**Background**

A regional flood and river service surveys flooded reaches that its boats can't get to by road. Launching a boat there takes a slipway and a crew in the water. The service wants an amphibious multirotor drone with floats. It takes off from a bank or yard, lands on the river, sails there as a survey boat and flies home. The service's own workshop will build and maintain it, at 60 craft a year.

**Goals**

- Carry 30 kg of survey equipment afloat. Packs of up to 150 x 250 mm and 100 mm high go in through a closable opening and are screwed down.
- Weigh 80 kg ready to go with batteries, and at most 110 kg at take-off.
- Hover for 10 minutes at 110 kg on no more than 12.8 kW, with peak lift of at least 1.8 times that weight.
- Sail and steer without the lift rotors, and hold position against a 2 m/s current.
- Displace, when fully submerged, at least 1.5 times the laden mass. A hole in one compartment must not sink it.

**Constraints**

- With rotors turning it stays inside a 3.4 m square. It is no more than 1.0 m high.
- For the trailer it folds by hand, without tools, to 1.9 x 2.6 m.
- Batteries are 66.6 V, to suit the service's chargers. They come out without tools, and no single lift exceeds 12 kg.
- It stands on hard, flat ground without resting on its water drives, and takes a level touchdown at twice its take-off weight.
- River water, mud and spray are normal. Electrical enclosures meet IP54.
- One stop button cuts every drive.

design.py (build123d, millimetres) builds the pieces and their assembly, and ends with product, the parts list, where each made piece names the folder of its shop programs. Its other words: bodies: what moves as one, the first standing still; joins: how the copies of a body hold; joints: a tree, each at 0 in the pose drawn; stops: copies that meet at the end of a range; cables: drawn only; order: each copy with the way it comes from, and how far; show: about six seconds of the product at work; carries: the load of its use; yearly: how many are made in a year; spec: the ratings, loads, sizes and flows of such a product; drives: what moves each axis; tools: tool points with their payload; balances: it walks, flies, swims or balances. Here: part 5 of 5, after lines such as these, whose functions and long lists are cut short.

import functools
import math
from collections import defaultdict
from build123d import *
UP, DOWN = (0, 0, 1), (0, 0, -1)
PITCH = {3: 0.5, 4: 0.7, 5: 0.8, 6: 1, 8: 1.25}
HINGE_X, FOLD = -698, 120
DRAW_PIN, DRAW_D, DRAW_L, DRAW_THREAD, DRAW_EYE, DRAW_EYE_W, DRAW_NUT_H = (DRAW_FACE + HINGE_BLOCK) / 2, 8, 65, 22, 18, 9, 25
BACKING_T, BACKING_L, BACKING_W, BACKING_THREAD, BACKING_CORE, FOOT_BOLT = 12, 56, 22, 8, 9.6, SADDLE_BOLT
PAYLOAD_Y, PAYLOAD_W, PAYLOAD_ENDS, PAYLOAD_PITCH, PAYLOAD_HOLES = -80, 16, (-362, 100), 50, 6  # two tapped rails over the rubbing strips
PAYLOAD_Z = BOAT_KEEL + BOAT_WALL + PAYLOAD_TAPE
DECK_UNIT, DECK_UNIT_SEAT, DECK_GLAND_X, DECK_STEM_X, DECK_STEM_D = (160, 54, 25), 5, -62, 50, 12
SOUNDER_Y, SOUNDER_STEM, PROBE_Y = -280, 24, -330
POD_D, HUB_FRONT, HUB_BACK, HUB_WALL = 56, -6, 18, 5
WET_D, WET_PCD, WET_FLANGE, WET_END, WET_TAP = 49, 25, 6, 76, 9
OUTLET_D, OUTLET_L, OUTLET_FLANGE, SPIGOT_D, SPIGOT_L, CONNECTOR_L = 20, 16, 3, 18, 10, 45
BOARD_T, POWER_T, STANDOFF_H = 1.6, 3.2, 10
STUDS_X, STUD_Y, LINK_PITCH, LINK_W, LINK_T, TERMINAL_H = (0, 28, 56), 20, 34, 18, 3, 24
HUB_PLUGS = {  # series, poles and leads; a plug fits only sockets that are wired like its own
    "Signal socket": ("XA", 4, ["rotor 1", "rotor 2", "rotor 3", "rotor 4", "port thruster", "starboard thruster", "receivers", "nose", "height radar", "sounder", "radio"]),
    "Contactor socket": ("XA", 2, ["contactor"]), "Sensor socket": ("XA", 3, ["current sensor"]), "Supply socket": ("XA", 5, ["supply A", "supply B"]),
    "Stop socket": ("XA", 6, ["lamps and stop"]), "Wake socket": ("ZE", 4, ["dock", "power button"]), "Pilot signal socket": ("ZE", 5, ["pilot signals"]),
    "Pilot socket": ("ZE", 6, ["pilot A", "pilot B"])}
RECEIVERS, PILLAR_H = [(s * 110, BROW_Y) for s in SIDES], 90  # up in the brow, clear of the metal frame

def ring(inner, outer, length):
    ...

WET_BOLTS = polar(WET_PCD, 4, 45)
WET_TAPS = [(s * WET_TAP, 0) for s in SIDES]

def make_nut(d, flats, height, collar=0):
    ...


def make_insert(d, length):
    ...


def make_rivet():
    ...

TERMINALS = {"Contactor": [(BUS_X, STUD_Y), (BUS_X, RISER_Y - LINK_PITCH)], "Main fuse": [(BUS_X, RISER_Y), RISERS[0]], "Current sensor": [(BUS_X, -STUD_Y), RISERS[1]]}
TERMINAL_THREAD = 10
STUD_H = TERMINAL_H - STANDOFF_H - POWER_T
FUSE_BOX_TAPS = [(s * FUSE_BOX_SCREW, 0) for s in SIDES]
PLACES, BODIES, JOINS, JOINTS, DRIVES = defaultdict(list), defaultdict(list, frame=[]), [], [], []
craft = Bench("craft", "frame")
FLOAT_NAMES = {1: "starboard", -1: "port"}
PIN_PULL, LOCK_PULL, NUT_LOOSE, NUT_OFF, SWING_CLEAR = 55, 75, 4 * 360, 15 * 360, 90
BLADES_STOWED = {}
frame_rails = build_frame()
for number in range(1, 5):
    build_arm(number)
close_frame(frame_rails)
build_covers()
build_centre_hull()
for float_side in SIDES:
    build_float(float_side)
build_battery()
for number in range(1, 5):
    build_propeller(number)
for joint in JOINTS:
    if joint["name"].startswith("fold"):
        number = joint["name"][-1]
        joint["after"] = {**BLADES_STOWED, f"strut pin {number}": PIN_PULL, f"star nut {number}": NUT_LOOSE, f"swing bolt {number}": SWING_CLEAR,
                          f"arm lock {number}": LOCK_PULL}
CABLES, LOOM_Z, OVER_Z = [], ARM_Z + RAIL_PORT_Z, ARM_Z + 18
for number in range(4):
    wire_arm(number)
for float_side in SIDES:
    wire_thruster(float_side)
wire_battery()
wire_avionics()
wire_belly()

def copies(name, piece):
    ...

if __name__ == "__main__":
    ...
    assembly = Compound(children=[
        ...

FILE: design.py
        *copies("Insert M3", make_insert(3, 6)),  # Insert M3
        *copies("Insert M4", make_insert(4, 8)),  # Insert M4
        *copies("Insert M5", make_insert(5, 10)),  # Insert M5
        *copies("Lamp nut", make_nut(22, 25, 3)),  # Lamp nut
        *copies("Lock nut M5", make_nut(5, 8, 4.7, 1.5)),  # Lock nut M5
        *copies("Lock nut M8", make_nut(8, 13, 6.8, 2.4)),  # Lock nut M8
        *copies("Rivet", make_rivet()),  # Rivet
        *copies("Sounder nut", make_nut(SOUNDER_STEM, 36, 8)),  # Sounder nut
        *copies("Washer M8", ring(8.4, 16, 1.6)),  # Washer M8
    ])

BLACK, YELLOW, ORANGE = "#1b1b1d plastic", "#f9b52c", "#f8961e plastic"
ALUMINIUM, ANODISED = "aluminium 6061-T6", "#202023 anodised"
MADE = [
    (ALUMINIUM, ANODISED, ["Top plate", "Bottom plate", "Tube clamp", "Fork", "Knuckle", "Motor plate", "Motor base", "Rotor cap", "Propeller hub", "Hub strap",
                           "Strut socket", "Strut foot", "Float post", "Saddle", "Strut", "Leg", "Cross bar", "Cross tube", "Bay lid", "Strap bridge"]),
    ("aluminium 6063-T6", ANODISED, ["Side rail", "End rail"]),
    ("aluminium 5052-H32", ANODISED, ["Thruster bracket", "Splash plate"]),
    (ALUMINIUM, "aluminium", ["Outer spacer", "Foot backing", "Backing strip", "Handle plate", "Payload rail"]),
    ("stainless steel 420", "stainless steel", ["Rotor shaft", "Pivot sleeve"]),  # bar as sold, tempered to 800 MPa
    ("stainless steel 303", "stainless steel", ["Inner spacer", "Shaft washer"]),
    ("copper", "tin", ["Copper link", "Board link", "Bus bar", "Riser"]),
    ("PA6-GF30", BLACK, ["Motor guard", "Motor cowl"]),
    ("PA12", BLACK, ["Leg socket", "Leg tee", "Tube eye", "Belly box", "Stern box", "Duct", "Nose cone", "Starboard propeller", "Port propeller", "Corner wall",
                     "Bow skeg", "Stern skeg", "Battery dock", "Battery spacer", "Latch keeper"]),
    ("PA12", f"{YELLOW} paint", ["Rear cover", "Chin", "Front cover", "Handle"]),
    ("PA12", "#e9dfcd plastic", ["Hatch lid"]),
    ("ASA", ORANGE, ["Float hull", "Float deck", "Centre hull", "Centre deck"]),
    ("ASA", f"{YELLOW} plastic", ["Battery tub", "Battery lid"]),
    ("ABS", "light grey plastic", ["Float bulkhead", "Float post bulkhead", "Float fore bulkhead", "Float aft bulkhead", "Stern web", "Centre bulkhead",
                                   "Centre fore bulkhead", "Centre aft bulkhead"]),
    ("ABS", BLACK, ["Rubbing strip"]),
    ("acetal (POM)", BLACK, ["Tub runner"]),
    ("PA6", BLACK, ["Strut cap"]),
    ("foam", "dark grey foam", ["Battery mat", "Battery nest", "Damper pad", "Hatch gasket", "Lid gasket", "Bay gasket", "Cover gasket", "Tray gasket",
                                "Tube seal"]),  # closed-cell EPDM
    ("FR4", "green", ["Power board", "Hub board"])]


def bought(name, material, finish, grams=None, **more):
    return {"bought": name, "material": material, "finish": finish, **({"grams": grams} if grams else {}), **more}


def thread(male, d, pitch, start, end, spots=((0, 0),)):
    return [{"male": male, "d": d, "pitch": pitch, "from": [x, y, start], "to": [x, y, end]} for x, y in spots]


STEEL, CARBON, WET_MOTOR = "stainless steel", "#202022 plastic", "flooded brushless outrunner motor 49 x 58, 75 rpm/V, 72 V 20 A 1300 W, epoxy-dipped, IP68"

LIFT_MOTOR = "frameless brushless outrunner motor, potted stator 129 x 30 with 36 slots, ring with 42 magnets, 45 rpm/V, 69 V 87 A, 165 A peak"
LAMP, BUTTON = "panel indicator lamp 22 mm, LED, 12 V DC 0.3 W, green, IP67", "latching stop button 12 mm, 2 A, IP67"
GLAND, LATCH = "nylon cable gland M16 x 1.5 for 4.5 to 10 mm, IP68", "over-centre draw latch 26 x 40, nylon, 300 N"
OUTLETS = {"Power": "2 poles, 250 V 30 A", "Signal": "4 poles, 5 A"}
JST_AMPS, JST_GRAMS = {"XA": 3, "ZE": 2}, {"XA": 1, "ZE": 0.6}
ANTENNA, SOUNDER = "rod antenna 2.4 GHz 5 dBi, 230 long, SMA bulkhead", "flush through-hull echo sounder 200 kHz, 12 V 3 W, CAN, stem M24 x 1.5"
BOUGHT = {
    **{name: {"bought": ("ISO4762 " if name.startswith("Cap") else "ISO7380 ") + name.split()[-1], "material": "stainless steel 316", "finish": "blackened steel"}
       for name in PLACES if " screw M" in name},
    **{f"Lock nut M{d}": {"bought": f"ISO7040 M{d}", "material": "stainless steel 316", "finish": STEEL} for d in (5, 8)},
    "Insert M5": {"bought": "INSERT M5x10"}, "Insert M4": {"bought": "INSERT M4x8"}, "Insert M3": {"bought": "INSERT M3x6"},
    "Clinch nut M5": {"bought": "CLINCH M5"}, "Clinch nut M4": {"bought": "CLINCH M4"}, "Washer M8": {"bought": "ISO7089 M8", "finish": STEEL},
    **{name: bought(f"grooved pin ISO 8745, {size}", "stainless steel 303", STEEL) for name, size in (("Dowel", "5 x 10"), ("Swing pin", "8 x 60"))},
    "Wave washer": {"bought": "DIN137 M12", "material": "stainless spring steel 301", "finish": STEEL},
    "Tube key": bought("grooved pin ISO 8740, 10 x 16", "stainless steel 303", STEEL),
    "Bearing inner": {"bought": "BEARING 6002"}, "Bearing outer": {"bought": "BEARING 6002"},
    "Thick washer": bought("heavy washer M5, DIN 7349, 5.3 x 15 x 2", "stainless steel 316", STEEL),
    "Spring washer": bought("spring lock washer M6, DIN 127 B, 6.1 x 11.8 x 1.6", "stainless spring steel 301", STEEL),
    "Friction washer": bought("nylon friction washer 12.2 x 30 x 1", "PA6", BLACK),
    "Standoff": bought("nickel-plated brass pillar, 10 long, tapped M3 right through", "brass", "nickel", threads=thread(False, 3, 0.5, STANDOFF_H, 0)),
    "Pillar": bought("hexagon pillar 8 x 90, tapped M3 at both ends", "aluminium", "aluminium", threads=thread(False, 3, 0.5, 0, 10) + thread(False, 3, 0.5, PILLAR_H, PILLAR_H - 10)),
    "Rivet": bought("closed-end blind rivet 3.2 x 10, dome, aluminium, grip 5 to 7", "aluminium AlMg3.5", "black paint", 0.4, set=True),
    "Grommet": bought("push-in sealing grommet for an 8 mm cable, hole 20, panel 3", "rubber", "black rubber", 2.6, flexible=True),
    "Lead grommet": bought("push-in sealing grommet, bore 13, hole 20, panel 5.5", "rubber", "black rubber", 2.4, flexible=True),
    "Signal grommet": bought("slit sealing grommet for a 4 mm cable, hole 20, panel 5.5", "rubber", "black rubber", 3.8, flexible=True),
    "Port seal": bought("slit cable entry seal for three 4 mm cables, hole 24, IP65", "rubber", "black rubber", 4.6, flexible=True),
    "Port plug": bought("blind plug, hole 24, IP65", "rubber", "black rubber", 5, flexible=True),
    "Breather": bought("push-in membrane vent, hole 12, IP67", "PA6", "dark grey plastic", 2),
    "Gland": bought(GLAND, "PA6", BLACK, 6, threads=thread(True, 16, 1.5, 0, -8)),
    **{f"{kind} outlet": bought(f"keyed circular panel socket M20, {poles}, potted, IP68", "PA6", BLACK, 14,
                                threads=thread(True, OUTLET_D, 1, 0, -OUTLET_L) + thread(True, SPIGOT_D, 1, OUTLET_FLANGE, OUTLET_FLANGE + SPIGOT_L))
       for kind, poles in OUTLETS.items()},
    **{f"{kind} connector": bought(f"keyed circular cable plug with screw ring, {poles}, IP68", "PA6", BLACK, 18, threads=thread(False, SPIGOT_D, 1, 0.5, SPIGOT_L))
       for kind, poles in OUTLETS.items()},
    "Outlet nut": bought("panel nut M20 x 1, nylon", "PA6", BLACK, 1, threads=thread(False, OUTLET_D, 1, 0, 4)),
    **dict.fromkeys(("Float joint strip", "Centre joint strip"), bought("extruded ASA strip 25 x 1.5, from the roll", "ASA", "white plastic", flexible=True)),
    "Rail tape": bought("double-sided acrylic foam tape 16 x 1.1, from the roll", "foam", "dark grey foam", 6),
    "Arm tube": bought("roll-wrapped carbon tube 50 x 46 x 630 with an insulating outer ply of glass cloth, ground and notched", "carbon fibre", CARBON, 295),
    "Stub tube": bought("roll-wrapped carbon tube 50 x 46 x 268 with an insulating outer ply of glass cloth, ground", "carbon fibre", CARBON, 126),
    "Hinge pin": bought("shoulder screw 10 x 60, M8, ISO 7379, 12.9, zinc-nickel plated", "alloy steel 42CrMo4", "blackened steel", 51,
                        threads=thread(True, 8, 1.25, -2.8, -13)),
    "Bush": bought("flanged composite bush 10 x 12 x 12, flange 18, bronze-backed", "phosphor bronze", "bronze", 4.5),
    "Arm lock pin": bought("ball lock pin 10 x 60, round handle, precipitation-hardened stainless, 100 kN double shear", "stainless steel 17-4PH", "blackened steel", 52),
    "Swing bolt": bought("eye bolt M8 x 65, DIN 444 B", "stainless steel 316", "blackened steel", 33, threads=thread(True, DRAW_D, PITCH[8], DRAW_L, DRAW_L - DRAW_THREAD)),
    "Star nut": bought("star knob 40 with a steel hub, tapped M8 right through, DIN 6336", "PA6-GF30", BLACK, 28, threads=thread(False, DRAW_D, PITCH[8], 0, DRAW_NUT_H)),
    "Strut pin": bought("ball lock pin 8 x 45, round handle, stainless, 28 kN double shear", "stainless steel 304", "blackened steel", 26),
    "Stator": bought(LIFT_MOTOR, "electrical steel and copper", "copper", 1560),
    "Magnet ring": bought(LIFT_MOTOR, "steel and neodymium", "#17171a paint", 650),
    "Rotor controller": bought("field-oriented motor controller 25 to 80 V, 100 A, 200 A peak, CAN, IPX6", "aluminium", ANODISED, 380),
    "Navigation lamp": bought("potted LED navigation lamp 36 x 18, 12 V 2 W, white", "PC", "white plastic", 10),
    "Blade CCW": bought("folding propeller blade 56 x 20, anticlockwise", "carbon-filled nylon", "#3a3a40 plastic", 245),
    "Blade CW": bought("folding propeller blade 56 x 20, clockwise", "carbon-filled nylon", "#3a3a40 plastic", 245),
    "Thruster stator": bought(WET_MOTOR, "electrical steel and copper", "dark grey paint", 360, threads=thread(False, 3, 0.5, 0, 5.5, WET_BOLTS)),
    "Thruster rotor": bought(WET_MOTOR, "stainless steel 316", STEEL, 220, threads=thread(False, 3, 0.5, WET_END - HUB_BACK, WET_END - HUB_BACK - 6, WET_TAPS)),
    "Thruster controller": bought("reversible motor controller 30 to 80 V, 40 A, CAN, potted, IP68", "aluminium", ANODISED, 190),
    "Battery module": bought("plug-in flight battery, semi-solid lithium cells, 18S 66.6 V 30 Ah, 110 A, 350 A peak, with protection, thermistor, main switch, "
                             "wake input, CAN and charging socket", "lithium polymer cells", "dark grey plastic", 9200),
    "Dock plug": bought("blind-mating battery plug, keyed, two 120 A poles (350 A peak) with solder tails, four signal poles", "PA6", BLACK, 32),
    "Battery strap": bought("polyester webbing strap 50 x 1.2 with a cam buckle and two sewn eyes, 5 kN", "fabric", BLACK, 85, flexible=True),
    "Contactor": bought("sealed DC contactor 100 V 500 A, 1000 A for a minute, with precharge, coil 12 V 4 W", "PBT-GF30", BLACK, 430,
                        threads=thread(False, 6, 1, TERMINAL_H, TERMINAL_H - TERMINAL_THREAD, TERMINALS["Contactor"])),
    "Main fuse": bought("bolt-down fuse 80 V 630 A in holder, with two 5 A fused taps", "PBT-GF30", "red plastic", 90,
                        threads=thread(False, 6, 1, TERMINAL_H, TERMINAL_H - TERMINAL_THREAD, TERMINALS["Main fuse"])),
    "Fuse box": bought("sealed fuse box with two blade fuses 80 V 30 A, IP67", "PBT-GF30", BLACK, 60, threads=thread(False, 3, 0.5, 0, 6, FUSE_BOX_TAPS)),
    "Stop receiver": bought("radio stop receiver with guarded hand-held sender, 12 V 0.5 W, 2 A contact that opens on command alone and stays open until reset, potted, IP67",
                            "ABS", BLACK, 60, threads=thread(False, 3, 0.5, 0, 6, FUSE_BOX_TAPS)),
    "Current sensor": bought("Hall current sensor 800 A, 5 V", "PBT-GF30", "blue plastic", 90,
                             threads=thread(False, 6, 1, TERMINAL_H, TERMINAL_H - TERMINAL_THREAD, TERMINALS["Current sensor"])),
    "Converter": bought("DC converter 36 to 90 V in, 12 V 8 A out, potted", "aluminium", "aluminium", 210),
    "Board terminal": bought("solder-in power terminal M6, 250 A", "brass", "tin", 22, threads=thread(False, 6, 1, STUD_H, STUD_H - TERMINAL_THREAD)),
    "Power socket": bought("board socket with two 8 mm pins, keyed, 120 A, 300 A peak", "PA6", BLACK, 22),
    "Power plug": bought("anti-spark plug with two 8 mm pins, keyed, 120 A, 300 A peak", "PA6", BLACK, 22),
    **{piece: bought(f"JST {series} connector, {poles} poles, {JST_AMPS[series]} A, keyed and latching, with plug", "PA6", "white plastic", JST_GRAMS[series])
       for piece, (series, poles, _) in HUB_PLUGS.items()},
    "Flight controller": bought("flight controller with two inertial sensors, compass and barometer, two CAN ports, two supply inputs, 5 V 2.5 W, potted, IP67", "aluminium", "dark grey paint", 110),
    "Radio": bought("radio and video link 2.4 GHz with 4G, 12 V 8 W, IP67", "aluminium", "dark blue paint", 95),
    "Satellite receiver": bought("RTK satellite receiver with antenna, CAN, 5 to 15 V 0.7 W, IP67", "ABS", "white plastic", 55),
    "Radar": bought("forward obstacle radar 24 GHz, CAN, 12 V 2 W, IP67", "ABS", "light grey plastic", 85),
    "Height radar": bought("radar altimeter 60 GHz, 20 degree beam, CAN, 12 V 2 W, IP67", "ABS", BLACK, 60),
    "Deck unit": bought("interface unit for echo sounder and leak probe, CAN, 12 V 1 W, IP68", "ABS", "#e9dfcd plastic", 180,
                        threads=[{"male": False, "d": 16, "pitch": 1.5, "from": [DECK_GLAND_X, -DECK_UNIT[1] / 2, DECK_UNIT[2] / 2],
                                  "to": [DECK_GLAND_X, 10 - DECK_UNIT[1] / 2, DECK_UNIT[2] / 2]}]),
    "Camera": bought("pilot camera, 12 V 2 W, IP67", "aluminium", ANODISED, 70),
    "Camera window": bought("glass window 26 x 1.5", "glass", "clear", 2),
    "Antenna": bought(ANTENNA, "TPE", BLACK, 28, threads=thread(True, 6.35, 0.706, 0, -9)),
    "Antenna nut": bought("SMA nut 1/4-36", "brass", "brass", 0.5, threads=thread(False, 6.35, 0.706, 0, 2.5)),
    "Service port": bought("USB panel socket with sealing cap, IP67", "TPE", "#8a7f78 plastic", 8),
    "Status lamp": bought(LAMP, "PC", "#1fc9a5 plastic", 22, threads=thread(True, 22, 1, 0, -30)),
    "Lamp nut": bought("panel nut M22 x 1", "brass", "nickel", 4, threads=thread(False, 22, 1, 0, 3)),
    "Stop button": bought(BUTTON, "aluminium", "#a8261c plastic", 9, threads=thread(True, 12, 0.75, 0, -25)),
    "Power button": bought("latching push button 12 mm, 2 A, IP67", "aluminium", "#24504a plastic", 9, threads=thread(True, 12, 0.75, 0, -25)),
    "Button nut": bought("panel nut M12 x 0.75", "brass", "nickel", 1.4, threads=thread(False, 12, 0.75, 0, 3)),
    "Sounder": bought(SOUNDER, "brass", "brass", 220, threads=thread(True, SOUNDER_STEM, 1.5, 0, -42)),
    "Sounder nut": bought("hull nut M24 x 1.5, nylon", "PA6", BLACK, 7, threads=thread(False, SOUNDER_STEM, 1.5, 0, 8)),
    "Leak probe": bought("leak probe, 5 V", "ABS", "blue plastic", 6),
    "Tube plug": bought("ribbed plug for a tube 25 x 1.5, domed", "LDPE", BLACK, 3),
    "Rail plug": bought("ribbed plug for a tube 60 x 20 x 1.5", "LDPE", BLACK, 6),
    "Cable sleeve": bought("rubber cable sleeve 6 x 10 x 8", "rubber", "black rubber", 0.5),
    "Drain plug": bought("drain plug with O-ring in its socket, 16 mm", "ABS", ORANGE, 4),
    "Latch": bought(LATCH, "PA6", BLACK, 2), "Latch hook": bought(LATCH, "PA6", BLACK, 5),
    "Arm strap": bought("hook-and-loop cable strap 20 x 250", "fabric", BLACK, 3, flexible=True),
    "Blade strap": bought("hook-and-loop strap 25 x 600", "fabric", BLACK, 10, flexible=True),
    "Strut strap": bought("hook-and-loop cable strap 10 x 200", "fabric", BLACK, 1, flexible=True)}

product = {
    "name": "Amphibious quadcopter",
    "yearly": 60,
    "pieces": {**{name: {"folder": name.lower().replace(" ", "_"), "material": material, "finish": finish} for material, finish, names in MADE for name in names},
               **BOUGHT},
    "bodies": dict(BODIES),
    "joins": JOINS,
    "joints": JOINTS,
    "stops": [{"joint": f"fold {k}", "at": angle, "between": [f"Knuckle-{k}", f"Fork-{k}"]} for k in range(1, 5) for angle in (0, FOLD)],
    "drives": DRIVES,
    "balances": True,
    "tools": [{"on": "Payload rail-1", "at": [0, PAYLOAD_Y, PAYLOAD_Z + BACKING_T], "payload_kg": 30}],
    "carries": [{"on": ["Payload rail-1", "Payload rail-2"], "newtons": 300}],
    "cables": CABLES,
    "order": craft.steps,
    "show": [
        {"light": True, "seconds": 0.5},
        {"move": {f"{name} thruster": 1500 for name in FLOAT_NAMES.values()}, "seconds": 1.5, "steady": True},
        {"move": {**{f"rotor {k}": 1440 + BLADES_STOWED[f"rotor {k}"] for k in range(1, 5)}, **{f"{name} thruster": 3000 for name in FLOAT_NAMES.values()}},
         "seconds": 3},
        {"move": {name: angle for name, angle in BLADES_STOWED.items() if name.startswith("blade")}, "seconds": 0.6},
        {"move": {f"star nut {k}": NUT_LOOSE for k in range(1, 5)}, "seconds": 0.3},
        {"move": {f"swing bolt {k}": SWING_CLEAR for k in range(1, 5)}, "seconds": 0.3},
        {"move": {**{f"strut pin {k}": PIN_PULL for k in range(1, 5)}, **{f"arm lock {k}": LOCK_PULL for k in range(1, 5)}}, "seconds": 0.3},
        {"move": {f"fold {k}": FOLD for k in range(1, 5)}, "seconds": 1.2}],
    # The 66 V bay, the rear cover and the battery case are sealed; front cover, chin and belly box are drained hoods over potted units
    "spec": {"grams": 80000, "volts": 66.6, "watts": 12800, "ip": 54,
             "loads": [{"on": "Propeller hub-1", "newtons": 590, "way": UP}, {"on": "Duct-1", "newtons": 200, "way": (0, 1, 0)}]},  # the most thrust of a rotor and of a thruster
}
